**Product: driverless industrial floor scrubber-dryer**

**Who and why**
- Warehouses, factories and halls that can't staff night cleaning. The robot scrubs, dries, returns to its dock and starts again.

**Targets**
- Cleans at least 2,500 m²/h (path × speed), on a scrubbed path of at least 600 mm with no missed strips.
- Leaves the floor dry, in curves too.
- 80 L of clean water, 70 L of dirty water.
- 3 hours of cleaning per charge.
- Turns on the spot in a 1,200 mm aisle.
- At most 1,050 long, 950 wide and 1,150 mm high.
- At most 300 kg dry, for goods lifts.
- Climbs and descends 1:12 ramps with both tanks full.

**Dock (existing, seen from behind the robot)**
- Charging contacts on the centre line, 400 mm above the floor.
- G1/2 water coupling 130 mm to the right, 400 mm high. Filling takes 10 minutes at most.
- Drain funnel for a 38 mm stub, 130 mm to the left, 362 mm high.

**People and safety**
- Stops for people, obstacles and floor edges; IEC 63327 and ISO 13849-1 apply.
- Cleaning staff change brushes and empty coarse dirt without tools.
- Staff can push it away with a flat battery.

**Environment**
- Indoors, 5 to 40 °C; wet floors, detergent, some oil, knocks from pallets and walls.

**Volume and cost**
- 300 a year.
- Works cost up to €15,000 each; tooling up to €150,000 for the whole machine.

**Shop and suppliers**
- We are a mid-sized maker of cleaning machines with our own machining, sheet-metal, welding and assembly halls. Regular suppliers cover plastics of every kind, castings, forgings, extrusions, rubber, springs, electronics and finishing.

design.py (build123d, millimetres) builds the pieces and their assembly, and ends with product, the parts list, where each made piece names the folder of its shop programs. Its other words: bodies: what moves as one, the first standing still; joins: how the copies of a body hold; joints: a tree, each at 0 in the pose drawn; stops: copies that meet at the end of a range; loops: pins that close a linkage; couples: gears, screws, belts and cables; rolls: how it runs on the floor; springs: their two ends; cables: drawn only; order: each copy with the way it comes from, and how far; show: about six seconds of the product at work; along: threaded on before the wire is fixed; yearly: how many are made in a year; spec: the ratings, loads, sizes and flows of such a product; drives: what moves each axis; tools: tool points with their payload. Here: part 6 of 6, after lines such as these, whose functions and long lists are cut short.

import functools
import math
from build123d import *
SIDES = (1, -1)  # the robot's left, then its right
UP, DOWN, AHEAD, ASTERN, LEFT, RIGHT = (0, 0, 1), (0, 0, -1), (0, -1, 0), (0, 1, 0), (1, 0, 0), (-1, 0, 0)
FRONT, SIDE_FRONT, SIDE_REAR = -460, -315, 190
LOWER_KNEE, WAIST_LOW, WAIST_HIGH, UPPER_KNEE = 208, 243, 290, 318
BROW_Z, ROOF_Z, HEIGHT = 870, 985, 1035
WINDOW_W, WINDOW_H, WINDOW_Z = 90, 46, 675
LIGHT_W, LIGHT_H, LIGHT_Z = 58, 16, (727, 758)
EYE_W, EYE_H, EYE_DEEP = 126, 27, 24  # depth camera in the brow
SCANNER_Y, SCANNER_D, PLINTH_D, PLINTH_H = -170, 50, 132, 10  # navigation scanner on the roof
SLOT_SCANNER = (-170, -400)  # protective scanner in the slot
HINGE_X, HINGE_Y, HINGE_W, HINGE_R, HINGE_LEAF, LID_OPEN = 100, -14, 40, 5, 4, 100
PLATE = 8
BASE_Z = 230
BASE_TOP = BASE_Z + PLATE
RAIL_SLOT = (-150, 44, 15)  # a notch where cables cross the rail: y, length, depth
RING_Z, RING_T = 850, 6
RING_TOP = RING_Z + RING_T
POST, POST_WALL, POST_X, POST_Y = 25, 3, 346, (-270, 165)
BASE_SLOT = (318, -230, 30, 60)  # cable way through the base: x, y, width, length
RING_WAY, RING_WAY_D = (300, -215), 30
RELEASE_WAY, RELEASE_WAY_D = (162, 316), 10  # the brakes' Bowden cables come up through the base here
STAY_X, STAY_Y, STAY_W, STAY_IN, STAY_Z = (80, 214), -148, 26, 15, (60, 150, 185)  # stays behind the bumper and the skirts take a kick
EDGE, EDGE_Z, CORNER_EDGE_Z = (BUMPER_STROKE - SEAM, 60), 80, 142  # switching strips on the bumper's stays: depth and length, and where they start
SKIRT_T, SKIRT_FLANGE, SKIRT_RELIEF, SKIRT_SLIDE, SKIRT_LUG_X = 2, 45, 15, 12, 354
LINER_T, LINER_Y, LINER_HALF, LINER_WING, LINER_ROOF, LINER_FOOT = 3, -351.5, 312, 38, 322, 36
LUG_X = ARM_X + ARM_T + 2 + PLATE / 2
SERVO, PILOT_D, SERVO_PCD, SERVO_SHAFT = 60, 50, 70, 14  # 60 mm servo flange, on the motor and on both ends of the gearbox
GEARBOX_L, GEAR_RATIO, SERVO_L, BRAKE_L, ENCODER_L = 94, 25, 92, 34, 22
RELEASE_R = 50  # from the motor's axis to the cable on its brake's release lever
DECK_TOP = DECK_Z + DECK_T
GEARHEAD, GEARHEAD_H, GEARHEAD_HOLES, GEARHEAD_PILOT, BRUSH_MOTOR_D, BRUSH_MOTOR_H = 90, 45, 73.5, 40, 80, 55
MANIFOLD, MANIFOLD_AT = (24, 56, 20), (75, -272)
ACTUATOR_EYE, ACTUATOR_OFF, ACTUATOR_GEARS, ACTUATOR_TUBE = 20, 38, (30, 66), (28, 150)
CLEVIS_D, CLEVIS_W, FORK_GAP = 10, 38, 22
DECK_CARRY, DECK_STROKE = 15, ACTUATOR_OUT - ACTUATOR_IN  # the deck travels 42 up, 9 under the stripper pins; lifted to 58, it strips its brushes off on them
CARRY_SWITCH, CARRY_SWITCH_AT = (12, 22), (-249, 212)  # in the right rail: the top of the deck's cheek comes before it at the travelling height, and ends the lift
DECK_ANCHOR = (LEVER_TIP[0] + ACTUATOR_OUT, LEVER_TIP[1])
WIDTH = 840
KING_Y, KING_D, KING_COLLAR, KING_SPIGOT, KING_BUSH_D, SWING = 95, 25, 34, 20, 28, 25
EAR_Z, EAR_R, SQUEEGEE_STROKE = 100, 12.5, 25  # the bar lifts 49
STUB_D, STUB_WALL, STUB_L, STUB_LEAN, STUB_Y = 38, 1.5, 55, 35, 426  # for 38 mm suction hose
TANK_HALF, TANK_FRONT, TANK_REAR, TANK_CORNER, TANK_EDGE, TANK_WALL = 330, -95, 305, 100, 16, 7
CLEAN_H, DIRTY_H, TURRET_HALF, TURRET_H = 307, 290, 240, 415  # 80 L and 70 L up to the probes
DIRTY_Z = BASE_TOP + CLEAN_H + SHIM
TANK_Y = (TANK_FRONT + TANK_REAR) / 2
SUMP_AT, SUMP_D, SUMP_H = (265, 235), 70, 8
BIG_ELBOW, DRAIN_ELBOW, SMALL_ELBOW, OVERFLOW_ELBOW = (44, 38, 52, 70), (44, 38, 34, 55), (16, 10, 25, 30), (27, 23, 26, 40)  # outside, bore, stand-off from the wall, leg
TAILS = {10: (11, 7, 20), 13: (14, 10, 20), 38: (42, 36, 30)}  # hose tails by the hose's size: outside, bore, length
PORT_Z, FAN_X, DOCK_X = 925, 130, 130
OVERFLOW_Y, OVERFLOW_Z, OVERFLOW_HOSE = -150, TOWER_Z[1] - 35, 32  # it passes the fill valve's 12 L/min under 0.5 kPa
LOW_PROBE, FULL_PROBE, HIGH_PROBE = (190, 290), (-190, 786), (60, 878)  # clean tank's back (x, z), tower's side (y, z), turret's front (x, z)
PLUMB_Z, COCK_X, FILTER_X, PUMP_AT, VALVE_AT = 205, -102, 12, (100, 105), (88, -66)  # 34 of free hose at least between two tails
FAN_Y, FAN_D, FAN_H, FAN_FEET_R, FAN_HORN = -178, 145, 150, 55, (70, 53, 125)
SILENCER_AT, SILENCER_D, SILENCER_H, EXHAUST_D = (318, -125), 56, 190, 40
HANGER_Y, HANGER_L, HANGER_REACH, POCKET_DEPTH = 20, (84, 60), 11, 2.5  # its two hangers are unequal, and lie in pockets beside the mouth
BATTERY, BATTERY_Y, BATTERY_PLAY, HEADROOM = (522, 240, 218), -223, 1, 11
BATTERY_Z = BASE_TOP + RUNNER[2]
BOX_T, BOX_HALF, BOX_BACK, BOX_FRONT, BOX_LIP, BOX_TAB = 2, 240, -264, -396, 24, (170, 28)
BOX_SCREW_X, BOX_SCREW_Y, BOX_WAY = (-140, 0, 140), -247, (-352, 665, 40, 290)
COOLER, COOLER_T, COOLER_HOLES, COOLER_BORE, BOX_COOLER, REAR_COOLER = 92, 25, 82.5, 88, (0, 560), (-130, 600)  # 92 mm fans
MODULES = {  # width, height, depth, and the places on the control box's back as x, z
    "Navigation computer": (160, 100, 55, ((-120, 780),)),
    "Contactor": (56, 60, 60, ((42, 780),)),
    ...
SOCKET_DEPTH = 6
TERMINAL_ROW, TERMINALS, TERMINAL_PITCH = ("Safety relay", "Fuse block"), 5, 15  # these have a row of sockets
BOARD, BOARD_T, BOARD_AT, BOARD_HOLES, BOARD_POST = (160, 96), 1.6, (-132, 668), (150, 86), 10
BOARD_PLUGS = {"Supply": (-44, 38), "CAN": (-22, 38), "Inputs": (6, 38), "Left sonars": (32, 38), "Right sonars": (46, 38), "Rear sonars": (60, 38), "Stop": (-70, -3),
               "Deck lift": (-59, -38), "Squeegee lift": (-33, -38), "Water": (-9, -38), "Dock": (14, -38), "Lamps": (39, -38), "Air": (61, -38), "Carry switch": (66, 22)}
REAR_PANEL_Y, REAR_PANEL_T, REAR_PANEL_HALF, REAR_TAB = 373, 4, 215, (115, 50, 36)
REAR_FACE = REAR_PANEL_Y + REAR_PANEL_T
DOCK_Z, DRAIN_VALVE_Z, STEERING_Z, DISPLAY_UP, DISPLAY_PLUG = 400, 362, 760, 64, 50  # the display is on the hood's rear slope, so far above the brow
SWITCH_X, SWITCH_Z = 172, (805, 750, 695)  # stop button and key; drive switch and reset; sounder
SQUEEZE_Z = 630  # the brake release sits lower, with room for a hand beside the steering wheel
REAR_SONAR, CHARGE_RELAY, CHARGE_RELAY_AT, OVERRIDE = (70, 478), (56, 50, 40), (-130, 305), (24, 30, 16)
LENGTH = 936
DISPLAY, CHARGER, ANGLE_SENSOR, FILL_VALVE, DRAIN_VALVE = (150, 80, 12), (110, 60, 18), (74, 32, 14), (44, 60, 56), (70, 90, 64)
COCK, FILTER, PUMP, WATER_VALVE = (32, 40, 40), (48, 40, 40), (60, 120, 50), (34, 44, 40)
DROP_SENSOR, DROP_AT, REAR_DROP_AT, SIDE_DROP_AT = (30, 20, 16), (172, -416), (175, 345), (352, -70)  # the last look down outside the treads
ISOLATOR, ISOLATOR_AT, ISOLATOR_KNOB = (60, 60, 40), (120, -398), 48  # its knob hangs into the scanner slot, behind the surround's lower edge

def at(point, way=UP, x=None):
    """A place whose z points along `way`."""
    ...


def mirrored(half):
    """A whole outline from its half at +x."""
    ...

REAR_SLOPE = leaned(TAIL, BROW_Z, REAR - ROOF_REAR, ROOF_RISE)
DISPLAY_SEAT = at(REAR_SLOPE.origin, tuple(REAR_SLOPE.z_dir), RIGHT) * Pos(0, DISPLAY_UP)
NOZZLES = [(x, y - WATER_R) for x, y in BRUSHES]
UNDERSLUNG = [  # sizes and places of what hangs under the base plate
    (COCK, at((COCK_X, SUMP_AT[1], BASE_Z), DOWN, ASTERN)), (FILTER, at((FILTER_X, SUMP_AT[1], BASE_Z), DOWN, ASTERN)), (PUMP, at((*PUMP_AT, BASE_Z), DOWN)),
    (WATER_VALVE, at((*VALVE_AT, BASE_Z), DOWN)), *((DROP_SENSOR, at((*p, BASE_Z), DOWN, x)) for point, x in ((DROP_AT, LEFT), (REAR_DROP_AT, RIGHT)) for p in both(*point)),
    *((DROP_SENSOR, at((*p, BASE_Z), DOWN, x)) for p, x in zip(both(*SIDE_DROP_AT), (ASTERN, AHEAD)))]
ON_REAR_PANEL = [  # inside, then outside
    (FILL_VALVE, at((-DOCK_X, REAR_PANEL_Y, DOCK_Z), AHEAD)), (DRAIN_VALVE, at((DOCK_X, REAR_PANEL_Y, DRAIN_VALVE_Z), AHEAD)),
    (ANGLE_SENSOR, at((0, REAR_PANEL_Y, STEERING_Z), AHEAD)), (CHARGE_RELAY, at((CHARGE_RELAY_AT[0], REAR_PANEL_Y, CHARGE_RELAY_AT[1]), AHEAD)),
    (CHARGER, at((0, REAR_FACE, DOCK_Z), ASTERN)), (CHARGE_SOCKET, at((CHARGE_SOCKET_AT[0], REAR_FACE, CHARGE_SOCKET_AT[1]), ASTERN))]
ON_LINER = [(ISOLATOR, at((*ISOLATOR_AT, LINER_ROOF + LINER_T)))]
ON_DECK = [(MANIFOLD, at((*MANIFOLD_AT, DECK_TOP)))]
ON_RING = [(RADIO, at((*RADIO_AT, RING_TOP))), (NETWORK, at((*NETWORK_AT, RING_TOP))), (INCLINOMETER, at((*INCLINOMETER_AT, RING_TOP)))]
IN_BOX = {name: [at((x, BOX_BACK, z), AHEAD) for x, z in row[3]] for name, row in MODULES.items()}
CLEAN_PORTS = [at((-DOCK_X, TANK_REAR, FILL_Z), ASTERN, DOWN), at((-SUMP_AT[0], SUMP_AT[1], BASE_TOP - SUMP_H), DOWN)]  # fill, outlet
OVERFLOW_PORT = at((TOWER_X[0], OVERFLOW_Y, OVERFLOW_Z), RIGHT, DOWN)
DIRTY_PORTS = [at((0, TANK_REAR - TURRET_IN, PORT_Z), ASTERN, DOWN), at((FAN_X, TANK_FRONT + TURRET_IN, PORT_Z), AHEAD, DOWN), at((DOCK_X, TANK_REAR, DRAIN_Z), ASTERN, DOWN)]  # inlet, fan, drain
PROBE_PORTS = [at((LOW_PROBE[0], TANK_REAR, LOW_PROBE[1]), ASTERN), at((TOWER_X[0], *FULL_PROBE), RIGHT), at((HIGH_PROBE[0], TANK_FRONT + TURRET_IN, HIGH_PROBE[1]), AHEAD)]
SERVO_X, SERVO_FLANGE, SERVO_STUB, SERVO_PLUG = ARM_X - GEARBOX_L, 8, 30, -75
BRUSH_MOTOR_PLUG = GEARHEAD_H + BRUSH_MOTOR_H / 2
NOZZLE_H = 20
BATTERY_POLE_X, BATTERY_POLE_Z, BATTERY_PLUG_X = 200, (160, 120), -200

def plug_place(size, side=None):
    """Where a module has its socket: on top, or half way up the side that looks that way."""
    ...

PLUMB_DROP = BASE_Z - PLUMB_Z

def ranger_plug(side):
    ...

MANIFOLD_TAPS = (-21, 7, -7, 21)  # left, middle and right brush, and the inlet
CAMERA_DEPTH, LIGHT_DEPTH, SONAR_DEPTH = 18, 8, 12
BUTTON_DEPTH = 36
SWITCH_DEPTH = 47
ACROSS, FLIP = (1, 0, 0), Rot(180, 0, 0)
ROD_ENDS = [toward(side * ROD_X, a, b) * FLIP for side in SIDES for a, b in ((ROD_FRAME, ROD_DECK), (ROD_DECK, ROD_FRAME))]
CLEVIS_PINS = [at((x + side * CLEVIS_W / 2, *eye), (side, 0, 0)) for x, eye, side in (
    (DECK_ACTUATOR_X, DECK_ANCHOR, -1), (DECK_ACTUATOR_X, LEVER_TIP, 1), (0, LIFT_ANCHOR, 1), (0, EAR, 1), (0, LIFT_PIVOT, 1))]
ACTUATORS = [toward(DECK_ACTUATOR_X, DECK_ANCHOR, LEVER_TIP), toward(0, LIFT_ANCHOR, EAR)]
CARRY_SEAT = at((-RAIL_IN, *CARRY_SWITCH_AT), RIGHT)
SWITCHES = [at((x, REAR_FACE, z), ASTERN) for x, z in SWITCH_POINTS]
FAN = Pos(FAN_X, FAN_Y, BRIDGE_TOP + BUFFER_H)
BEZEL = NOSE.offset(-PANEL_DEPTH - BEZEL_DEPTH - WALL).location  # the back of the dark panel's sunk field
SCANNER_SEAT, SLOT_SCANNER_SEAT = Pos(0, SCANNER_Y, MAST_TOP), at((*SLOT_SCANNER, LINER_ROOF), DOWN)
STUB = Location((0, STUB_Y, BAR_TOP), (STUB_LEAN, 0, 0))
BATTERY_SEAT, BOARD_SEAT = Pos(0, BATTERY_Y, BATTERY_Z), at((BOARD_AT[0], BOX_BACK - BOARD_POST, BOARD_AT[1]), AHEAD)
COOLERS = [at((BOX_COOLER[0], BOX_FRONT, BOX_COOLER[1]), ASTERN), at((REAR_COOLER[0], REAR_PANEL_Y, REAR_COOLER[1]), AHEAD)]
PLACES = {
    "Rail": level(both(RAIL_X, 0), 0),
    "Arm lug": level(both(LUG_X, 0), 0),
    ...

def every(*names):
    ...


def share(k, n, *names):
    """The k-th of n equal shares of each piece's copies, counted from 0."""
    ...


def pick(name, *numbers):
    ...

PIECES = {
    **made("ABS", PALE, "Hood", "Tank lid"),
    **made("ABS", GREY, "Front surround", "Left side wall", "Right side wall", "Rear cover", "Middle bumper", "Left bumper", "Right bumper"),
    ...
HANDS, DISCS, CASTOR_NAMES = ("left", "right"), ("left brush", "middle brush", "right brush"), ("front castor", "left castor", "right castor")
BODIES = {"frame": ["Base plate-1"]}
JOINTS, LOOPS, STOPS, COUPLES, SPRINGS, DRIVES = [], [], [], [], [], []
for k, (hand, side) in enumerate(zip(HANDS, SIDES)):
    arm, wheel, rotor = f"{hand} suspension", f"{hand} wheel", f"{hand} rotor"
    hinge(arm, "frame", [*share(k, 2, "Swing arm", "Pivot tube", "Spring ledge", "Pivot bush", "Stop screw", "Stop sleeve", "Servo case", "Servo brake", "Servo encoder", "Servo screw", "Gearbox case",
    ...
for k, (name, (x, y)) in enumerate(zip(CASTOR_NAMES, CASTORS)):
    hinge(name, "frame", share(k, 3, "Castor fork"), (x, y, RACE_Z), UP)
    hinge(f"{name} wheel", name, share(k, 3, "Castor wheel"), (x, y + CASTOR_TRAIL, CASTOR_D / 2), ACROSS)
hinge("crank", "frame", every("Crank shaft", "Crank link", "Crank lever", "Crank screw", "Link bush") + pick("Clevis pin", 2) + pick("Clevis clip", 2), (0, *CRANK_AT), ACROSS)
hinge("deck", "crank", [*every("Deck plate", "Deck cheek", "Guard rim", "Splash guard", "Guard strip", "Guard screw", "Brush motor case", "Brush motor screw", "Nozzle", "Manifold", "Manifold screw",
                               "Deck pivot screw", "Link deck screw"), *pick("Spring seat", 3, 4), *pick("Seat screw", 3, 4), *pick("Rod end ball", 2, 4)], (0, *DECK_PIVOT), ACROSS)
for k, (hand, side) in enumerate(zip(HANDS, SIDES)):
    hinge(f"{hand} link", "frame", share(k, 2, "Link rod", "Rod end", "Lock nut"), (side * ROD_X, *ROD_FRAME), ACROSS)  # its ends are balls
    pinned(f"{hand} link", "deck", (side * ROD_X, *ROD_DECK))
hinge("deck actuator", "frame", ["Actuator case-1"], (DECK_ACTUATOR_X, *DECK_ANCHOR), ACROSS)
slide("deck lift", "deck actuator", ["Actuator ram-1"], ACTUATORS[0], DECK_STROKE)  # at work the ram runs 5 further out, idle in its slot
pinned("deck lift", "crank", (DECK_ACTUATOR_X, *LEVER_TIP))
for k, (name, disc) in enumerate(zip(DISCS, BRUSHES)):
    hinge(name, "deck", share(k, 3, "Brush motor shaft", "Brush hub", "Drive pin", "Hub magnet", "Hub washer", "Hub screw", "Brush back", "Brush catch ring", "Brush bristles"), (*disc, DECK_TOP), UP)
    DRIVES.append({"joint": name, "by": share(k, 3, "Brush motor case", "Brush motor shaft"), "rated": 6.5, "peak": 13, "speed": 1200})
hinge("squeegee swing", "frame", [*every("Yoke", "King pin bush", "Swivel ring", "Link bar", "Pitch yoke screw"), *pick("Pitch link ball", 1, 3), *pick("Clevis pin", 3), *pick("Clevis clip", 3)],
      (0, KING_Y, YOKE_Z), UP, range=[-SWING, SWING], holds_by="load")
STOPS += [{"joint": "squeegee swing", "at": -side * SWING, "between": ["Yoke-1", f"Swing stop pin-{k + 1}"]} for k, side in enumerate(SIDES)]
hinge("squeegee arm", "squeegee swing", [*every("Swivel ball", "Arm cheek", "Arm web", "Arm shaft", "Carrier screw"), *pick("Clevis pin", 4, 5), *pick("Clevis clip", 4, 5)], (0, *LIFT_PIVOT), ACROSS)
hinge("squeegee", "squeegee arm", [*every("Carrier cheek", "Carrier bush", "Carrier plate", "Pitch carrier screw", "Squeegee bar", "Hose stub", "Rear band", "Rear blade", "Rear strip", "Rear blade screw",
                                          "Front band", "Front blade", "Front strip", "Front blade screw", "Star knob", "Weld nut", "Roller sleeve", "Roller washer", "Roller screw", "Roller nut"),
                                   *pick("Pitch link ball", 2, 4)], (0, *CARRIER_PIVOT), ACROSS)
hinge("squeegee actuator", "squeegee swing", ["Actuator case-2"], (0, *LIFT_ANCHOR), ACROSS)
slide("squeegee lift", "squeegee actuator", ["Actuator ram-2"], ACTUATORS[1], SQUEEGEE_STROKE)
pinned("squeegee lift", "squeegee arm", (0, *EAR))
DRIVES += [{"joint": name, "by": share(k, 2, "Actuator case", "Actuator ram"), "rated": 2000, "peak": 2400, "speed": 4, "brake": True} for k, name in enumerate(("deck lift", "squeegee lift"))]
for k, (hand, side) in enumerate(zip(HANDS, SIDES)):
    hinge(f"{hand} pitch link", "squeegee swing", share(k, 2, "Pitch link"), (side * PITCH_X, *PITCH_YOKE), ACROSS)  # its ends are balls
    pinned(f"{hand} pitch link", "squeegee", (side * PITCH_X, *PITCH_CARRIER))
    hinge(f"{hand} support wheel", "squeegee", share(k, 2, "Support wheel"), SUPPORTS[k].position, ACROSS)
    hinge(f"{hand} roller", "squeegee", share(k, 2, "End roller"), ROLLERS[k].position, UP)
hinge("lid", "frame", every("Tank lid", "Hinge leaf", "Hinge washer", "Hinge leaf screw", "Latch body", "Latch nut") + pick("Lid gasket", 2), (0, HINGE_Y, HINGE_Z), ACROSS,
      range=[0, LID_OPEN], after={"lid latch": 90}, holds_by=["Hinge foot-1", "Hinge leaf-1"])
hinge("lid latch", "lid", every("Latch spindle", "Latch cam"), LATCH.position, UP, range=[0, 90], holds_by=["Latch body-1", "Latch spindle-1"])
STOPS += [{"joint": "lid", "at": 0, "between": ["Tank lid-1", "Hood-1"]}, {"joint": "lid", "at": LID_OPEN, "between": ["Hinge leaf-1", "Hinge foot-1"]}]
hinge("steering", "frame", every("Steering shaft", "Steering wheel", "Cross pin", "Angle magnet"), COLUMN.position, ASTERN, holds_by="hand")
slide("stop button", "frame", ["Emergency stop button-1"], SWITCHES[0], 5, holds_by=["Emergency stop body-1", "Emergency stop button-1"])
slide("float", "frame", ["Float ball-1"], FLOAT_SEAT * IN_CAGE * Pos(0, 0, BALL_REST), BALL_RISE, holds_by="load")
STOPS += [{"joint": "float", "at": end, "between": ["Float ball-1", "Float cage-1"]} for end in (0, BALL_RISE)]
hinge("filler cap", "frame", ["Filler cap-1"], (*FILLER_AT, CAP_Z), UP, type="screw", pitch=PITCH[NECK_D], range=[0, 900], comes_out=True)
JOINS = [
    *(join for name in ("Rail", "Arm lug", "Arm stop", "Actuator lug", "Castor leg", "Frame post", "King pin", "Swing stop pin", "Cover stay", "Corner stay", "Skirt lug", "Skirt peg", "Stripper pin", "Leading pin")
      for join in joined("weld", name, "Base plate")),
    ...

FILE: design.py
# ---------------------------------------------------------------- cables and hoses
# Supply rails
#   Battery rail   25.6 V, 150 A   battery (BMS, slow main fuse) -> isolator -> fuse block, 25 mm2
#   Charging       29 V, 60 A      dock's contacts -> charge relay -> 63 A way, 10 mm2. The dock feeds the relay's coil through the pilot contact, so a flat battery charges too
#                  29 V, 40 A      charge socket -> 40 A way, 10 mm2
#   Drive rail     25.6 V, 81 A    125 A way -> contactor -> drive fuse block, 25 mm2; 200 A for the 2 s of a peak
#                                  2 x 30 A -> servo drives, 4 mm2 (20 A, 60 A peak); 3 x 15 A -> brush drives, 1.5 mm2 (7 A, 20 A peak); 25 A -> vacuum fan, 2.5 mm2 (20 A)
#   Control rail   25.6 V, 9 A     10 A way -> key switch -> controller board, safety relay, safety scanner, converter, cooling fans, 1 mm2
#   Stopped rail   25.6 V, 5 A     controller board -> contacts of the safety relay -> back to the board's two H-bridges, the pump, and the water, fill and drain valves
#   12 V rail      12 V, 10 A      converter -> navigation computer, network switch; from these the scanner, cameras and display
# Loads and inputs
#   Wheel servos   servo drive -> 4 x 2.5 + 2 x 0.5 mm2 for motor and brake, and a screened encoder cable
#   Brush motors   brush drive -> 3 x 1.5 mm2 with Hall wires
#   Actuators      controller board's two H-bridges (2.9 A, one at a time) -> 2 x 0.75 mm2 with potentiometer wires
#   Vacuum fan's enable, sounder, pump, water valve, fill valve, drain valve, lamps   controller board's eight self-protected outputs, 0.25 mm2. The fan stops with the squeegee up or the tank full
#   Field fuses    on the board: 2 A for the water, 1 A each for dock and lamps, 0.5 A each for the air and the sensors
#   Level sensors, carry switch, steering angle sensor, charge relay's auxiliary contact   controller board's inputs; sonars: three chains on the board's bus
#   Deck lift      the carry switch ends a lift; if the potentiometer passes 16.5 without it, the lift stops too. Only a brush change runs past both
#   CAN            controller board -> computer -> safety relay -> the five drives -> battery
# Stop circuit, all on the safety relay
#   Inputs         stop button (2 NC), safety scanner, the chain of six bumper switches, two range finders, six drop sensors, inclinometer, contactor's mirror contact, reset button, drive switch, brake release
#   Stop button    opens the contactor, the servo drives' safe torque off and the stopped rail, until it is reset; the brakes close
#   Other inputs   brake the wheels and then take their torque, but only for the way that they guard, so that the robot can back off. The speed selects the scanner's field
#   Edges          the range finders see the floor 1070 ahead of the front castor, out to 670 each side; two drop sensors see it 22 outside the treads
#                  With both tanks full and a friction of 0.3, a stop from 1.2 m/s takes 690. Astern the speed is held to 0.2 m/s, and the sounder beeps
#   Slopes         1:12 at most. In the map's ramp zones, and wherever the inclinometer reads over 1 degree, the speed monitor holds 0.4 m/s: the same stop then takes 340 down the ramp
#   By hand        the wheels run at a walk while the drive switch is held. While the brake release is squeezed, its cables open both brakes without power, and its switch takes the drives' torque
# Each hose has a cuff or a clip at both ends, and the suction hose stretches as the squeegee swings. Cables are tied to the frame every 150; those to the dark panel and the skirts have a loop and a plug.
BEND, WAY_Y, LANE_X, FLANK_LANE = 3.3, BOX_WAY[0], BOX_HALF + 42, POST_X + 21
CAN_CHAIN = [("CAN", 0), ("Navigation computer", 0), ("Safety relay", 0), ("Servo drive", 0), *(("Brush drive", k) for k in range(3)), ("Servo drive", 1)]
PLUS, POWER, SIGNAL, WATER, AIR = "red plastic", "black rubber", "grey plastic", "white plastic", "#2e3033 plastic"


def lead(d, finish, *points):
    """A cable or hose along corner points, bent to BEND diameters. A body's name holds for the points after it."""
    body, marks = "frame", []
    for point in points:
        if isinstance(point, str):
            body = point
        else:
            marks.append((body, Vector(point)))
    legs = [b - a for (_, a), (_, b) in zip(marks, marks[1:])]
    through = [(*marks[0], legs[0])]
    for (body, corner), before, after in zip(marks[1:], legs, legs[1:]):
        reach = BEND * d * math.tan(math.radians(before.get_angle(after) / 2))
        through += [(body, corner - before.normalized() * reach, before), (body, corner + after.normalized() * reach, after)]
    through.append((*marks[-1], legs[-1]))
    return {"d": d, "finish": finish, "through": [[body, [round(c, 1) for c in p], [round(c, 3) for c in way.normalized()]] for body, p, way in through]}


def plug(name, k=0, lane=0):
    """From a module's socket, or from one of the controller board's plugs, out to the wiring plane behind the box's cover."""
    if name in BOARD_PLUGS:
        x, y, z = (BOARD_SEAT * Pos(*BOARD_PLUGS[name], BOARD_T)).position
    else:
        row = round(lane / 6) if name in TERMINAL_ROW else 0
        x, y, z = (IN_BOX[name][k] * Pos(0, row * TERMINAL_PITCH, MODULES[name][2] - SOCKET_DEPTH)).position
    return [(x, y, z), (x, WAY_Y + lane, z)]


def link(d, finish, a, b):
    return lead(d, finish, *a, *reversed(b))


def leave(start, side, x=LANE_X):
    """Out through the side of the box."""
    return [*start, (side * x, *start[-1][1:])]


def sink(start, side, across, back, z):
    """Out of the box, and down through the slot in the base."""
    x, y = side * (BASE_SLOT[0] + across), BASE_SLOT[1] + back
    return [*leave(start, side), (x, y, start[-1][2]), (x, y, z)]


def aft(start, side, z):
    """Out of the box, and back between the tanks and the side wall."""
    top = start[-1][2]
    return [*leave(start, side), (side * LANE_X, -240, top), (side * FLANK_LANE, -110, z), (side * FLANK_LANE, SIDE_REAR + 4, z), (side * 268, TANK_REAR + 25, z)]


def aloft(start, side, height=30):
    """Out of the box, and up through the top ring."""
    x, y = side * RING_WAY[0], RING_WAY[1]
    return [*leave(start, side), (x, y, start[-1][2]), (x, y, RING_TOP + height)]


def spot(place, *point):
    return tuple((place * Pos(*point)).position)


def into(place, *outs):
    """Straight into a socket, from so far out."""
    return [spot(place, 0, 0, out) for out in (*outs, 0)]


def to_rear(start, side, place, *outs):
    """From the box to a socket behind the tanks."""
    return [*aft(start, side, max(place.position.Z, UPPER_KNEE + 2)), *into(place, *outs)]


def tail(place, size):
    """The end of a tank elbow."""
    return spot(place, size[3], 0, size[2])


def tip(k, end, hose, out=0):
    """The end of a tail of the k-th unit under the base, or a point so far before it."""
    size, place = UNDERSLUNG[k]
    return spot(place, 0, end[1] * (size[1] / 2 + TAILS[hose][2] + out), PLUMB_DROP)


ISOLATOR_PLUG, FAN_PLUG = ON_LINER[0][1] * plug_place(ISOLATOR, LEFT), FAN * at((46, 0, 30), LEFT)
FILL_PLUG, DRAIN_PLUG, ANGLE_PLUG, RELAY_IN = (place * plug_place(size, side) for (size, place), side in zip(ON_REAR_PANEL, (RIGHT, LEFT, AHEAD, RIGHT)))
RELAY_OUT, FUSE_Z = ON_REAR_PANEL[3][1] * plug_place(CHARGE_RELAY, LEFT), plug("Fuse block", lane=-8)[0][2]
RADIO_PLUG, NETWORK_PLUG, TILT_PLUG = (place * plug_place(size) for size, place in ON_RING)
FINDER_PLUGS = [[place * ranger_plug(side) for side in SIDES] for place in PLACES["Range finder"]]
PLUS_Z, MINUS_Z = sorted(BATTERY_POLE_Z)

CABLES = [
    lead(10, POWER, spot(BATTERY_SEAT, BATTERY_POLE_X + 11, -BATTERY[1] / 2 - 7, MINUS_Z), *((LANE_X - 16, WAY_Y - 8, z) for z in (BATTERY_Z + MINUS_Z, FUSE_Z)), *reversed(plug("Fuse block", lane=-8))),
    lead(10, PLUS, spot(BATTERY_SEAT, BATTERY_POLE_X, -BATTERY[1] / 2 - 12, PLUS_Z), (BATTERY_POLE_X, ISOLATOR_AT[1], BATTERY_Z + PLUS_Z), *into(ISOLATOR_PLUG)),
    lead(10, PLUS, *into(ISOLATOR_PLUG, 30)[::-1], *((LANE_X - 4, WAY_Y - 8, z) for z in (ISOLATOR_PLUG.position.Z, FUSE_Z)), *reversed(plug("Fuse block", lane=-8))),
    lead(5, SIGNAL, *leave(plug("Servo drive", 1, 6), -1), (-LANE_X, WAY_Y - 20, BATTERY_Z + BATTERY_POLE_Z[0]), *(spot(BATTERY_SEAT, BATTERY_PLUG_X, -BATTERY[1] / 2 - out, BATTERY_POLE_Z[0]) for out in (29, 0))),
    lead(7, POWER, *aft(plug("Fuse block", lane=-4), 1, DOCK_Z - 80), (210, TANK_REAR + 45, DOCK_Z - 95),
         *((CHARGER[0] / 4, y, z) for y, z in ((TANK_REAR + 25, DOCK_Z - 95), (TANK_REAR + 25, DOCK_Z), (REAR_FACE, DOCK_Z)))),
    *(lead(7, finish, *to_rear(plug("Fuse block", lane=-6), -1, ON_REAR_PANEL[5][1] * Pos(0, by) * FLIP, 36)) for finish, by in ((PLUS, 4), (POWER, -4))),
    lead(7, PLUS, *to_rear(plug("Fuse block", lane=-4), -1, RELAY_IN, 30)),
    lead(4, SIGNAL, *to_rear(plug("Dock", lane=4), -1, RELAY_IN, 20)),
    *(lead(d, finish, *into(RELAY_OUT), *((-CHARGER[0] / 4 - by, y, z) for y, z in ((TANK_REAR + 38, CHARGE_RELAY_AT[1]), (TANK_REAR + 38, DOCK_Z), (REAR_FACE, DOCK_Z)))) for d, finish, by in ((7, PLUS, 0), (3, SIGNAL, 6))),
    *(link(10, finish, plug(a, lane=-10), plug(b, lane=-10)) for finish, a, b in ((PLUS, "Fuse block", "Contactor"), (PLUS, "Contactor", "Drive fuse block"), (POWER, "Fuse block", "Drive fuse block"))),
    *(link(8, POWER, plug("Drive fuse block"), plug("Servo drive", k)) for k in range(2)),
    *(link(6, POWER, plug("Drive fuse block", lane=4), plug("Brush drive", k, 4)) for k in range(3)),
    *(link(5, POWER, plug("Fuse block", lane=6), plug(name, lane=6)) for name in ("Converter", "Supply", "Safety relay")),
    *(link(5, SIGNAL, plug("Safety relay", lane=8), plug(name, k, 8)) for name, k in (("Contactor", 0), ("Stop", 0), ("Servo drive", 0), ("Servo drive", 1))),
    link(4, POWER, plug("Converter", lane=12), plug("Navigation computer", lane=12)),
    *(link(4, SIGNAL, plug(*a, 14), plug(*b, 14)) for a, b in zip(CAN_CHAIN, CAN_CHAIN[1:])),
    *(lead(d, finish, *leave(plug(name, lane=-6), 1), (LANE_X, FAN_Y, plug(name)[0][2] - 50), *into(FAN_PLUG, 70)) for d, finish, name in ((7, POWER, "Drive fuse block"), (3, SIGNAL, "Air"))),
    lead(3, POWER, *plug("Fuse block", lane=-12), spot(COOLERS[0], COOLER, 0, COOLER_T / 2), spot(COOLERS[0], COOLER / 2, 0, COOLER_T / 2)),
    lead(3, POWER, *to_rear(plug("Fuse block", lane=10), -1, COOLERS[1] * at((-COOLER / 2, 0, COOLER_T / 2), RIGHT), 20)),
    *(lead(d, finish, *aloft(plug(name, lane=5), 1, 50), *into(NETWORK_PLUG, 22)) for d, finish, name in ((4, POWER, "Converter"), (5, SIGNAL, "Navigation computer"))),
    lead(5, SIGNAL, *into(NETWORK_PLUG, 22)[::-1], (0, -240, RING_TOP + 40), (0, SCANNER_Y, RING_TOP + 40), spot(SCANNER_SEAT, 0, 0, 0)),
    lead(5, SIGNAL, *into(NETWORK_PLUG, 22)[::-1], *into(RADIO_PLUG, 28)),
    lead(4, SIGNAL, *aloft(plug("Safety relay", lane=-2), 1, 42), *into(TILT_PLUG, 22)),
    lead(5, SIGNAL, *aloft(plug("Navigation computer", lane=5), -1), (-200, -250, RING_TOP + 30), (-90, -270, RING_TOP + 30), (0, -360, BROW_Z), (0, FRONT + EYE_DEEP, BROW_Z)),
    lead(5, SIGNAL, *aloft(plug("Navigation computer", lane=-5), -1, 24), (-290, SIDE_REAR, RING_TOP + 24), (-200, TANK_REAR + 25, RING_TOP + 24), *into(DISPLAY_SEAT * Pos(DISPLAY_PLUG, 0) * FLIP, 35)),
    *(lead(5, SIGNAL, *leave(plug(name, lane=-6), -1), (-LANE_X, WAY_Y - 14, LINER_ROOF + 40), (*SLOT_SCANNER, LINER_ROOF + 40), (*SLOT_SCANNER, LINER_ROOF)) for name in ("Safety relay", "Navigation computer")),
    *(lead(4, SIGNAL, *leave(plug(name), -1, BOX_HALF + 16), (-BOX_HALF - 16, BOX_FRONT - 8, plug(name)[0][2]), (-BOX_HALF + 30, BOX_FRONT - 8, plug(name)[0][2]), (-60, BOX_FRONT - 8, z), (0, BOX_FRONT - 8, z), spot(BEZEL, 0, z, -depth))
      for name, z, depth in (("Navigation computer", WINDOW_Z, CAMERA_DEPTH), *(("Lamps", z, LIGHT_DEPTH) for z in LIGHT_Z))),
    lead(4, SIGNAL, *leave(plug("Safety relay", lane=-10), 1, BOX_HALF + 16), (BOX_HALF + 16, BOX_FRONT + 10, FINDER_PLUGS[0][0].position.Z), *into(FINDER_PLUGS[0][0], 55)),
    lead(4, SIGNAL, *into(FINDER_PLUGS[0][1]), *into(FINDER_PLUGS[1][0])),
    lead(5, SIGNAL, *aft(plug("Safety relay", lane=4), 1, SWITCH_Z[0]), spot(SWITCHES[0], 10, 0, -SWITCH_DEPTH + 6)),
    lead(5, POWER, *aft(plug("Fuse block", lane=8), -1, SWITCH_Z[0]), spot(SWITCHES[3], -10, 0, -SWITCH_DEPTH + 6)),
    *(lead(4, SIGNAL, *to_rear(plug(name, lane=-2), side, SWITCHES[k] * Pos(0, 0, -BUTTON_DEPTH) * FLIP, 18))
      for name, side, k in (("Safety relay", 1, 1), ("Safety relay", 1, 2), ("Safety relay", -1, 4), ("Air", -1, 5))),
    lead(4, SIGNAL, *aft(plug("Inputs"), -1, ANGLE_PLUG.position.Z - 18), spot(ANGLE_PLUG * Pos(0, 0, 18), 100, 0, 0), *into(ANGLE_PLUG, 18)),
    lead(4, SIGNAL, *aft(plug("Inputs", lane=4), 1, 340), *into(PROBE_PORTS[0] * Pos(0, 0, 12), 18)),
    lead(4, SIGNAL, *leave(plug("Inputs", lane=8), -1), *into(PROBE_PORTS[1] * Pos(0, 0, 12), 32)),
    lead(4, SIGNAL, *aloft(plug("Inputs", lane=-4), 1, 20), (90, -200, RING_TOP + 20), (88, -140, HIGH_PROBE[1]), *into(PROBE_PORTS[2] * Pos(0, 0, 12), 24)),
    *(lead(5, POWER, *to_rear(plug("Dock"), side, place, 30)) for side, place in ((-1, FILL_PLUG), (1, DRAIN_PLUG))),
    lead(4, SIGNAL, *to_rear(plug("Rear sonars"), -1, PLACES["Rear sonar"][1] * Pos(0, 0, -SONAR_DEPTH) * FLIP, 16)),
    lead(4, SIGNAL, *((x, REAR_PANEL_Y - y, REAR_SONAR[1]) for x, y in mirrored([(20, 9), (45, 28), (REAR_SONAR[0], 28), (REAR_SONAR[0], SONAR_DEPTH)][::-1]))),
    lead(6, POWER, *sink(plug("Deck lift"), -1, -6, 12, 205), (-235, -185, 205), (-185, -80, 195), (-178, 110, 165), (-113, 165, 165), (-113, 130, DECK_ANCHOR[1]), "deck actuator", spot(ACTUATORS[0], ACTUATOR_OFF, 0, ACTUATOR_GEARS[0])),
    lead(6, POWER, *sink(plug("Squeegee lift", lane=4), -1, 2, 14, 205), (-232, -180, 200), (-180, -80, 190), (-172, 40, 165), (-90, 80, 150), "squeegee actuator",
         spot(ACTUATORS[1], ACTUATOR_OFF, 0, 2), spot(ACTUATORS[1], ACTUATOR_OFF, 0, ACTUATOR_GEARS[0])),
    lead(3, SIGNAL, *sink(plug("Carry switch"), -1, 8, 8, 212), (-240, -190, 212), (-186, -215, 212), *into(CARRY_SEAT * Pos(0, 0, CARRY_SWITCH[1]), 18)),
    *(lead(5, POWER, *sink(plug("Water", lane=4), 1, 8, 8, 212), (240, -190, 212), (172, -90, 212), (172, y, z), (*point, z), (*point, BASE_Z - size[2]))
      for size, point, y, z in ((PUMP, PUMP_AT, PUMP_AT[1], 160), (WATER_VALVE, VALVE_AT, -26, 166))),
    lead(7, POWER, *sink(plug("Brush drive", 1), 1, 0, 0, BASE_Z - 16), (250, -200, BASE_Z - 12), (190, RAIL_SLOT[0], BASE_Z - 8), (95, RAIL_SLOT[0], BASE_Z - 8), "deck",
         *(spot(PLACES["Brush motor case"][1], 0, y, BRUSH_MOTOR_PLUG) for y in (95, BRUSH_MOTOR_D / 2))),

    lead(44, AIR, "squeegee", spot(STUB, 0, 0, STUB_L), "frame", (0, tail(DIRTY_PORTS[0], BIG_ELBOW)[1], 190), tail(DIRTY_PORTS[0], BIG_ELBOW)),
    lead(42, AIR, tail(DIRTY_PORTS[1], BIG_ELBOW), (FAN_X, tail(DIRTY_PORTS[1], BIG_ELBOW)[1], RING_Z - 36), (FAN_X, FAN_Y, spot(FAN, 0, 0, FAN_H + 61)[2]), spot(FAN, 0, 0, FAN_H + 20)),
    lead(35, AIR, spot(FAN, *FAN_HORN), (*SILENCER_AT, spot(FAN, *FAN_HORN)[2]), (*SILENCER_AT, BASE_TOP + SILENCER_H + 20)),
    lead(44, AIR, tail(DIRTY_PORTS[2], DRAIN_ELBOW), (*tail(DIRTY_PORTS[2], DRAIN_ELBOW)[:2], DRAIN_VALVE_Z + DRAIN_VALVE[1] / 2 + TAILS[38][2])),
    lead(18, WATER, tail(CLEAN_PORTS[0], SMALL_ELBOW), (*tail(CLEAN_PORTS[0], SMALL_ELBOW)[:2], DOCK_Z + FILL_VALVE[1] / 2 + TAILS[13][2])),
    lead(OVERFLOW_HOSE, WATER, tail(OVERFLOW_PORT, OVERFLOW_ELBOW), (*tail(OVERFLOW_PORT, OVERFLOW_ELBOW)[:2], PLUMB_Z)),
    lead(18, WATER, tail(CLEAN_PORTS[1], SMALL_ELBOW), tip(0, AHEAD, 13)),
    lead(18, WATER, tip(0, ASTERN, 13), tip(1, AHEAD, 13)),
    lead(14, WATER, tip(1, ASTERN, 10), (PUMP_AT[0], SUMP_AT[1], PLUMB_Z), tip(2, AHEAD, 10)),
    lead(14, WATER, *(tip(2, ASTERN, 10, out) for out in (0, 11)), *(tip(3, AHEAD, 10, out) for out in (11, 0))),
    lead(14, WATER, *(tip(3, ASTERN, 10, out) for out in (0, 20)), (MANIFOLD_AT[0], MANIFOLD_AT[1] + MANIFOLD_TAPS[3], PLUMB_Z), "deck", spot(ON_DECK[0][1], 0, MANIFOLD_TAPS[3], MANIFOLD[2])),
]
for (x, y), tap, by in zip(NOZZLES, MANIFOLD_TAPS, ([(160, -303)], [], [(20, -296), (-160, -300)])):
    arch = [(MANIFOLD_AT[0], MANIFOLD_AT[1] + tap), *by, (x, y)]
    CABLES.append(lead(9, WATER, "deck", (*arch[0], DECK_TOP + MANIFOLD[2]), *((*p, DECK_TOP + 53) for p in arch), (x, y, DECK_TOP + NOZZLE_H)))
for k, (hand, side) in enumerate(zip(HANDS, SIDES)):
    upper, lower = PLACES["Lamp board"][2 * k:2 * k + 2]
    CABLES.append(lead(3, POWER, *leave(plug("Lamps", lane=-8), side, BOX_HALF + 18), spot(lower, 0, 0, -30), spot(lower, 0, 0, 0)))
    CABLES.append(lead(3, POWER, spot(lower, -side * 30, 0, 0), spot(lower, -side * 30, 0, -17), spot(upper, -side * 30, -22, -1.5), spot(upper, -side * 30, -2, -1.5)))
    servo, motor = PLACES["Servo case"][k], PLACES["Brush motor case"][2 * k]
    for d, finish, back, z in ((8, POWER, 18, SERVO_PLUG), (6, SIGNAL, 6, -SERVO_L - BRAKE_L - ENCODER_L / 2)):
        CABLES.append(lead(d, finish, *sink(plug("Servo drive", k, d - 8), side, 0, back, 200), (side * 240, -185, 200), (side * 195, -90, 175), (side * 190, 6 - back, 162), f"{hand} suspension",
                           spot(servo, SERVO / 2 + 32, 0, z), spot(servo, SERVO / 2, 0, z)))
    CABLES.append(lead(7, POWER, *sink(plug("Brush drive", 2 * k), side, -8, 16, 185), "deck", *(spot(motor, 0, y, BRUSH_MOTOR_PLUG) for y in (90, BRUSH_MOTOR_D / 2))))
    nose, corner, flank = ([*into(sonar * Pos(0, 0, -SONAR_DEPTH) * FLIP, 14)] for sonar in PLACES["Sonar"][3 * k:3 * k + 3])
    nose, corner, flank = ([(*way[0][:2], 150), *way] for way in (nose, corner, flank))
    CABLES.append(lead(4, SIGNAL, *sink(plug(f"{hand.title()} sonars"), side, 4, 8, 178), *flank))
    CABLES.append(lead(4, SIGNAL, *flank[::-1], (side * 272, -322, 190), (side * 238, -362, 190), *corner))
    CABLES.append(lead(4, SIGNAL, *corner[::-1], (side * STAY_X[1], -386, 170), *nose))
    brake, (x, y), crossing = PLACES["Servo brake"][k], RELEASE_WAY, REAR_PANEL_Y - 11
    rise = [(x, y, BASE_TOP + 14), (x + 60, y + 20, 300), (x + 60, y + 20, SQUEEZE_Z - 55)] if side > 0 else [(-x, y, 640), (-60, crossing, 670), (60, crossing, 670)]
    CABLES.append(lead(5, POWER, f"{hand} suspension", *(spot(brake, RELEASE_R, 0, out - SERVO_L) for out in (0, 50)), "frame", (side * x, 130, 188), (side * x, y, 188), *rise,
                       *into(SWITCHES[2] * Pos(side * 4, 0, -BUTTON_DEPTH) * FLIP, 26)))
    ahead, astern, beside = (place * plug_place(DROP_SENSOR, AHEAD) for place in PLACES["Drop sensor"][k::2])
    z = ahead.position.Z
    CABLES.append(lead(4, SIGNAL, *sink(plug("Safety relay", lane=-4), side, -4, -20, z - 6), (side * 272, -322, z), *into(ahead, 34)))
    CABLES.append(lead(4, SIGNAL, *sink(plug("Safety relay", lane=-8), side, -8, 6, z - 6), (side * 240, -190, z), (side * 160, -110, z), (side * 160, 280, z), *into(astern, 25)))
    CABLES.append(lead(4, SIGNAL, *sink(plug("Safety relay", lane=-6), side, -4, 14, z - 6), (side * (LUG_X + 10), -190, z), *into(beside, beside.position.X * side - LUG_X - 10)))
    inner, outer, slant = PLACES["Bumper switch"][k::2]
    CABLES.append(lead(3, SIGNAL, *sink(plug("Safety relay", lane=-12), side, 6, -16, 190), *(spot(slant, side * x, y, EDGE[1] - 12) for x, y in ((20, 30), (20, -EDGE[0] / 2), (PLATE / 2, -EDGE[0] / 2)))))
    CABLES.append(lead(3, SIGNAL, spot(slant, -side * PLATE / 2, -EDGE[0] / 2, EDGE[1] - 12), spot(outer, side * 16, -EDGE[0] / 2, EDGE[1] + 22), *into(outer * Pos(0, -EDGE[0] / 2, EDGE[1]), 22)))
    for a, b in ((outer, inner), PLACES["Bumper switch"][:2])[:2 - k]:
        a, b = (into(strip * Pos(0, -EDGE[0] / 2, EDGE[1]), 18) for strip in (a, b))
        CABLES.append(lead(3, SIGNAL, *a[::-1], ((a[0][0] + b[0][0]) / 2, a[0][1] + 20, a[0][2]), *b))


# ---------------------------------------------------------------- order of assembly
def put(copies, way=UP, travel=60, **more):
    return {"put": every(copies) if isinstance(copies, str) else copies, "from": list(way), "travel": travel, **more}


def along(copies, *moves):
    return {"put": every(copies) if isinstance(copies, str) else copies, "path": [list(move) for move in moves]}


def seated(name, copies=None, travel=40, way=1):
    """Steps for copies that go in along their own z: those that point the same way go in together."""
    ways = {}
    for copy in copies or every(name):
        z = Plane(PLACES[name][int(copy.rsplit("-", 1)[1]) - 1]).z_dir * way
        ways.setdefault(tuple(round(c, 4) + 0 for c in z), []).append(copy)
    return [put(together, z, travel) for z, together in ways.items()]


def built(name, first, *steps):
    """A group that is built aside."""
    return {"group": name, "steps": [{"put": every(first) if isinstance(first, str) else first}, *(s for step in steps for s in (step if isinstance(step, list) else [step]))]}


def drive_unit(k):
    hand, out, inward = HANDS[k], (SIDES[k], 0, 0), (-SIDES[k], 0, 0)
    mine = functools.partial(share, k, 2)
    first, second = (share(2 * k + n, 4, "Bearing inner ring", "Bearing outer ring") for n in (0, 1))
    return [
        built(f"{hand} axle", mine("Axle"), put(first, out, 90), put(pick("Axle spacer", 2 * k + 1), out, 80), put(second, out)),
        built(f"{hand} wheel", mine("Wheel core"), put(mine("Tread"), out, 80)),
        built(f"{hand} drive", mine("Swing arm"), put(mine("Pivot tube"), inward, 30), put(mine("Spring ledge"), inward), seated("Pivot bush", mine("Pivot bush")),
              put(pick("Spring seat", k + 1)), put(pick("Seat screw", k + 1)), put(mine("Bearing housing"), out), put(mine("Gearbox case", "Gearbox input", "Gearbox output"), inward), put(mine("Housing screw"), out),
              put([f"@{hand} axle"], out, 80), put(mine("Circlip"), out), put(pick("Axle spacer", 2 * k + 2), out), put(mine("Shaft seal"), out), put(mine("Wheel key")),
              put([f"@{hand} wheel"], out, 100), put(pick("End washer", k + 1), out), put(pick("End screw", k + 1), out),
              put(mine("Servo case", "Servo rotor", "Servo brake", "Servo encoder"), inward), put(mine("Servo screw"), inward, 160)),
        put(mine("Drive spring"), DOWN), put([f"@{hand} drive"], DOWN, 200), put(mine("Pivot pin"), out, 140), put(mine("Pivot clip"), DOWN, 30), put(mine("Stop sleeve"), out), put(mine("Stop screw"), out)]


def threaded_link(k):
    ends = [step for n in (2 * k + 1, 2 * k + 2) for way in [Plane(ROD_ENDS[n - 1]).z_dir] for step in (
        built(f"rod end {n}", pick("Rod end", n) + pick("Rod end ball", n), put(pick("Lock nut", n), -way, 30)), put([f"@rod end {n}"], way, 30))]
    return [*ends[::2], built(f"{HANDS[k]} link", share(k, 2, "Link rod"), ends[1::2]), put([f"@{HANDS[k]} link"], DOWN, 200), put(share(k, 2, "Link spacer"), DOWN, 30),
            along(share(k, 2, "Link frame screw"), (-SIDES[k] * 40, 0, 0), (0, 0, -200))]


def clevis(n, *moves):
    return [along(pick("Clevis pin", n), Plane(CLEVIS_PINS[n - 1]).z_dir * (CLEVIS_W + 6), *moves), put(pick("Clevis clip", n), DOWN, 20)]


def rollers(name, *numbers):
    """Sleeve, roller, washer and screw from one side, washer and nut from the other."""
    stack = [("Roller sleeve", 0), (name, 1 - numbers[0]), ("Roller washer", 0), ("Roller screw", 0), ("Roller washer", 4), ("Roller nut", 0)]
    return [step for piece, shift in stack for step in seated(piece, pick(piece, *(n + shift for n in numbers)), 45 if piece == "Roller screw" else 20)]


def cover(name, way, *steps, last=None):
    """It comes from `way`; `last` is a short move that then takes it home."""
    return [built(name, name, *steps), along([f"@{name}"], last, Vector(way) * 120) if last else put([f"@{name}"], way, 120)]


def bonded(name, *numbers, way=1):
    """Brackets go onto a cover from its inside, and switching strips onto their stays from outside."""
    return [put(pick(name, n), Plane(PLACES[name][n - 1]).y_dir * way, 30) for n in numbers]


CONSOLE = ("Drive switch", "Brake release", "Reset button", "Sounder")
ORDER = [
    {"put": ["Base plate-1"]},
    *(put(name, DOWN) for name in ("Rail", "Arm lug", "Arm stop", "Actuator lug", "Castor leg", "Castor foot", "King pin", "Swing stop pin", "Cover stay", "Corner stay", "Skirt lug", "Skirt peg", "Stripper pin", "Leading pin")),
    put("Frame post"), put("Tube insert"), put("Base grommet"), *bonded("Bumper switch", 1, 2, 3, 4, 5, 6, way=-1),
    put(pick("Spring seat", 5, 6, 7, 8), DOWN), put(pick("Seat screw", 5, 6, 7, 8), DOWN),
    put(every("Drain cock", "Water filter", "Water pump", "Water valve", "Drop sensor"), DOWN, 240), put("Underside screw", DOWN, 240),
    put("Carry switch", RIGHT, 30), put("Carry switch nut", RIGHT, 30),
    *(put(share(k, 3, "Castor plate", "Castor fork", "Castor wheel"), DOWN) for k in range(3)), put("Castor screw", DOWN, 30),
    put("Bumper buffer", DOWN), *seated("Skirt standoff"),

    *seated("Crank bush", travel=20), *threaded_link(0), *threaded_link(1), put(["Actuator case-1", "Actuator ram-1"], DOWN, 200), *clevis(1, (0, 0, -200)),
    built("crank", "Crank shaft", put(pick("Crank lever", 1), RIGHT, 100), put(pick("Crank lever", 2), RIGHT, 70), put(pick("Crank link", 1), LEFT), put(pick("Crank link", 2), RIGHT), seated("Link bush")),
    put(["@crank"], DOWN, 120), *seated("Crank screw"), *clevis(2, (0, -60, 0), (0, 0, -200)),
    *(built(f"hub {k + 1}", share(k, 3, "Brush hub"), put(share(k, 3, "Drive pin"), DOWN), put(share(k, 3, "Hub magnet"), DOWN)) for k in range(3)),
    built("deck", "Deck plate", put("Deck cheek"), put("Guard rim", DOWN), put("Nozzle"), put("Manifold"), put("Manifold screw"), put(pick("Spring seat", 3, 4)), put(pick("Seat screw", 3, 4)),
          [put(share(k, 3, "Brush motor case", "Brush motor shaft")) for k in range(3)], put("Brush motor screw", DOWN), put([f"@hub {k + 1}" for k in range(3)], DOWN), put("Hub washer", DOWN), put("Hub screw", DOWN),
          put("Splash guard", DOWN), put("Guard strip", DOWN, 70), seated("Guard screw", travel=15), put("Deck spring")),
    put(["@deck"], DOWN, 200), *seated("Deck pivot screw"), *(along(share(k, 2, "Link deck screw"), (-side * 75, 0, 0), (0, -75, 0), (0, 0, -200)) for k, side in enumerate(SIDES)),
    *drive_unit(0), *drive_unit(1),

    built("yoke", "Yoke", seated("King pin bush"), put(every("Swivel ring", "Swivel ball"), LEFT, 30), put("Link bar", LEFT, 100)),
    put(["@yoke"], DOWN, 170), put(pick("End washer", 3), DOWN), put(pick("End screw", 3), DOWN),
    built("squeegee arm", "Arm shaft", put(pick("Arm cheek", 1), LEFT), put(pick("Arm cheek", 2), RIGHT), put("Arm web")),
    put(["Actuator case-2", "Actuator ram-2"], Plane(ACTUATORS[1]).z_dir, 100), *clevis(3, (0, 40, 0), (0, 0, -30), (0, 300, 0)), put(["@squeegee arm"], DOWN, 90), *clevis(5), *clevis(4),
    built("carrier", "Carrier plate", put("Carrier cheek"), seated("Carrier bush", travel=20), rollers("Support wheel", 1, 2)), put(["@carrier"], ASTERN, 100), *seated("Carrier screw"),
    *(put(share(k, 2, "Pitch link", "Pitch link ball"), (side, 0, 0), 30) for k, side in enumerate(SIDES)), *seated("Pitch yoke screw"), *seated("Pitch carrier screw"),

    put("Battery runner"), put("Runner screw"),
    built("control box", "Control box", seated("Box nut"), seated("Board nut"), put(pick("Way grommet", 1), LEFT), put(pick("Way grommet", 2), RIGHT),
          put(every(*MODULES), AHEAD, 140), put("Module screw", AHEAD), put("Board standoff", AHEAD), put("Controller board", AHEAD, 140), put("Board screw", AHEAD)),
    built("fan", "Vacuum fan", put("Fan buffer", DOWN)),
    built("bridge", "Battery bridge", put(pick("Tank pad", 3)), put(["@control box"]), put("Box foot screw"), put(["@fan"]), put("Fan screw", DOWN)),
    put(["@bridge"], UP, 260), put("Bridge screw"), put("Silencer"), put("Silencer screw"),
    built("clean tank", "Clean tank", seated("Feed elbow"), put("Overflow elbow", RIGHT), seated("Level sensor", pick("Level sensor", 1, 2), 60), put("Filler neck")), put(["@clean tank"], UP, 650), put("Tank shim"),
    built("dirty tank", "Dirty tank", seated("Air elbow"), put("Drain elbow", ASTERN), put(pick("Level sensor", 3), AHEAD), along(every("Float cage", "Float ball"), (0, 40, 0), (-FAN_X, 120, 0), (0, 0, 200))), put(["@dirty tank"], UP, 300),
    built("mast", "Scanner mast", put("Navigation scanner"), put(pick("Scanner screw", 1, 2), DOWN)),
    built("top ring", "Top ring", put(pick("Tank pad", 1, 2), DOWN), put("Hood post"), put("Post screw", DOWN), put(["@mast"]), put("Mast screw"), put("Depth camera"), put("Camera screw"),
          put(every("Radio", "Network switch", "Inclinometer")), put("Radio screw"), put("Ring grommet")),
    put(["@top ring"], UP, 170), put("Ring screw"), put("Box head screw"),
    *cover("Control box cover", AHEAD, put(pick("Cooling fan", 1), ASTERN), put(share(0, 2, "Cooling fan screw"), AHEAD)), put("Box cover screw", AHEAD),
    built("column", "Steering column", seated("Column bush")), built("steering shaft", "Steering shaft", put("Angle magnet", AHEAD)),
    built("rear panel", "Rear panel", seated("Panel nut", travel=10), put(["@column"], ASTERN), put("Column screw", ASTERN), put(["@steering shaft"], AHEAD, 110),
          put(every("Fill valve", "Drain valve", "Steering angle sensor", "Charge relay", "Rear sonar") + pick("Cooling fan", 2), AHEAD), put(every("Charging contacts", "Charge socket"), ASTERN), seated("Panel unit screw"),
          put(share(1, 2, "Cooling fan screw"), ASTERN), put(every("Emergency stop body", "Emergency stop button"), ASTERN), put(every("Key switch", *CONSOLE), ASTERN),
          put(every(*(f"{name} nut" for name in ("Emergency stop", "Key switch", *CONSOLE))), AHEAD), put(every("Emergency stop contacts", "Key switch contacts"), AHEAD)),
    put(["@rear panel"], ASTERN, 120), put("Panel foot screw", DOWN), put("Panel head screw"),
    put("Battery", AHEAD, 360), *(built(f"{hand} clamp", share(k, 2, "Battery clamp"), put(share(k, 2, "Clamp strip"), DOWN)) for k, hand in enumerate(HANDS)),
    put([f"@{hand} clamp" for hand in HANDS], AHEAD, 360), put("Battery keeper"), put("Keeper screw"), put("Clamp screw"),
    built("slot liner", "Slot liner", put(every("Liner nut", "Isolator nut"), DOWN, 10), put("Safety scanner", AHEAD, 100), put(pick("Scanner screw", 3, 4)), put("Battery isolator"), put("Isolator screw")),
    put(["@slot liner"], AHEAD, 150), put("Liner screw", UP, 150),

    *cover("Front surround", AHEAD, seated("Lamp board", way=-1), bonded("Surround bracket", 1, 2, 3, 4), put(pick("Lens", 1), (1, -1, 0)), put(pick("Lens", 2), (-1, -1, 0)),
           put(every("Range finder", "Strike"), ASTERN)),
    put(pick("Surround screw", 1, 2), UP, 15), along(pick("Surround screw", 3, 4), (0, 0, 160), (0, -100, 0)),
    *cover("Front panel", AHEAD, put("Window pane", AHEAD), put(every("Window camera", "Light bar", "Panel magnet"), ASTERN)),
    *cover("Left side wall", LEFT, bonded("Side bracket", 1, 2, 3, 4)), *cover("Right side wall", RIGHT, bonded("Side bracket", 5, 6, 7, 8)), *seated("Side screw", travel=15),
    *cover("Rear cover", ASTERN, bonded("Rear bracket", 1, 2, 3, 4)), *seated("Rear screw", travel=15), put("Steering wheel", ASTERN), put("Cross pin", RIGHT),
    *cover("Middle bumper", AHEAD, bonded("Bumper bracket", 1, 2)),
    *cover("Left bumper", (1, -1, 0), bonded("Bumper bracket", 3, 5), seated("Sonar", pick("Sonar", 1, 2), way=-1), last=(0, -20, 0)),
    *cover("Right bumper", (-1, -1, 0), bonded("Bumper bracket", 4, 6), seated("Sonar", pick("Sonar", 4, 5), way=-1), last=(0, -20, 0)),
    put(pick("Bumper screw", 1, 2, 3, 4), DOWN, 200), along(pick("Bumper screw", 5, 6), (0, 0, -30), (0, 150, 0), (0, 0, -170)),

    *cover("Left skirt", LEFT, put(pick("Sonar", 3), RIGHT), last=(0, SKIRT_SLIDE, 0)), *cover("Right skirt", RIGHT, put(pick("Sonar", 6), LEFT), last=(0, SKIRT_SLIDE, 0)), *seated("Skirt screw"),
    along("Debris basket", (0, 0, POCKET_DEPTH + 0.5), (0, -50, 0), (0, 0, 110)), *cover("Sealing lid", UP, put(pick("Lid gasket", 1), DOWN)),
    *cover("Hood", UP, put("Tank lid"), [put(share(k, 2, "Hinge foot", "Hinge leaf")) for k in range(2)], put(every("Hinge strap", "Hinge washer"), DOWN), put(every("Hinge foot screw", "Hinge leaf screw"), DOWN),
           put(pick("Lid gasket", 2), DOWN), put(every("Latch body", "Latch spindle")), put("Latch nut", DOWN), put("Latch cam", DOWN),
           put(every("Scanner grommet", "Filler grommet")), put("Display", REAR_SLOPE.z_dir)),
    put("Hood washer"), put("Hood screw"), put("Filler cap"),

    *(put(share(k, 3, "Brush back", "Brush catch ring", "Brush bristles"), DOWN) for k in range(3)),
    built("squeegee", "Squeegee bar", put(every("Rear band", "Front band", "Weld nut"), DOWN), put("Hose stub"), rollers("End roller", 3, 4),
          put(every("Rear blade", "Front blade"), DOWN), put(every("Rear strip", "Front strip"), DOWN), seated("Rear blade screw", travel=15), seated("Front blade screw", travel=15)),
    put(["@squeegee"], ASTERN, 150), put("Star knob", UP, 20),
]

FLOWS = [  # through each tank; the hoses between the units stand among the cables
    {"of": "water", "bar": 0.06, "bore": 8, **{end: list(spot(CLEAN_PORTS[k], SMALL_ELBOW[3] - 2, 0, SMALL_ELBOW[2])) for end, k in (("in", 0), ("out", 1))}},
    *({"of": medium, "bar": bar, "bore": 32, "in": list(spot(DIRTY_PORTS[0], BIG_ELBOW[3] - 2, 0, BIG_ELBOW[2])), "out": list(spot(DIRTY_PORTS[k], size[3] - 2, 0, size[2]))}
      for medium, bar, k, size in (("air", 0.17, 1, BIG_ELBOW), ("water", 0.03, 2, DRAIN_ELBOW))),
]

product = {
    "name": "Driverless floor scrubber-dryer robot",
    "yearly": 300,
    "pieces": PIECES,
    "bodies": BODIES,
    "joins": JOINS,
    "joints": JOINTS,
    "stops": STOPS,
    "loops": LOOPS,
    "couples": COUPLES,
    "springs": SPRINGS,
    "drives": DRIVES,
    "tools": [{"on": "Clean tank-1", "at": [-15, TANK_Y - 40, BASE_TOP + 190], "payload_kg": 80}, {"on": "Dirty tank-1", "at": [0, TANK_Y, DIRTY_Z + TURRET_H / 2], "payload_kg": 70}],  # the water
    "rolls": {"along": list(AHEAD), "wheels": [*([f"{hand} wheel", f"Tread-{k + 1}"] for k, hand in enumerate(HANDS)), *([f"{name} wheel", f"Castor wheel-{k + 1}"] for k, name in enumerate(CASTOR_NAMES))]},
    "cables": CABLES,
    "order": ORDER,
    "show": [
        {"move": {"deck lift": DECK_CARRY, "squeegee lift": SQUEEGEE_STROKE}, "seconds": 1},
        {"light": True, "seconds": 0.3},
        {"move": {"deck lift": 0, "squeegee lift": 0, "left brush": -360, "middle brush": 360, "right brush": 360}, "seconds": 1},
        {"move": {"roll": 500, "squeegee swing": SWING, "left brush": -1800, "middle brush": 1800, "right brush": 1800}, "seconds": 1.4, "steady": True},
        {"move": {"roll": 1000, "squeegee swing": -SWING / 2, "left brush": -3240, "middle brush": 3240, "right brush": 3240}, "seconds": 1.4, "steady": True},
        {"move": {"squeegee swing": 0, "lid latch": 90}, "seconds": 0.4},
        {"move": {"lid": LID_OPEN}, "seconds": 0.8},
    ],
    "spec": {"size": [WIDTH, LENGTH, HEIGHT], "grams": 260000, "volts": 25.6, "watts": 1400, "run_hours": 3, "use": "vehicle, wet", "rpm": 3000, "flows": FLOWS},
}
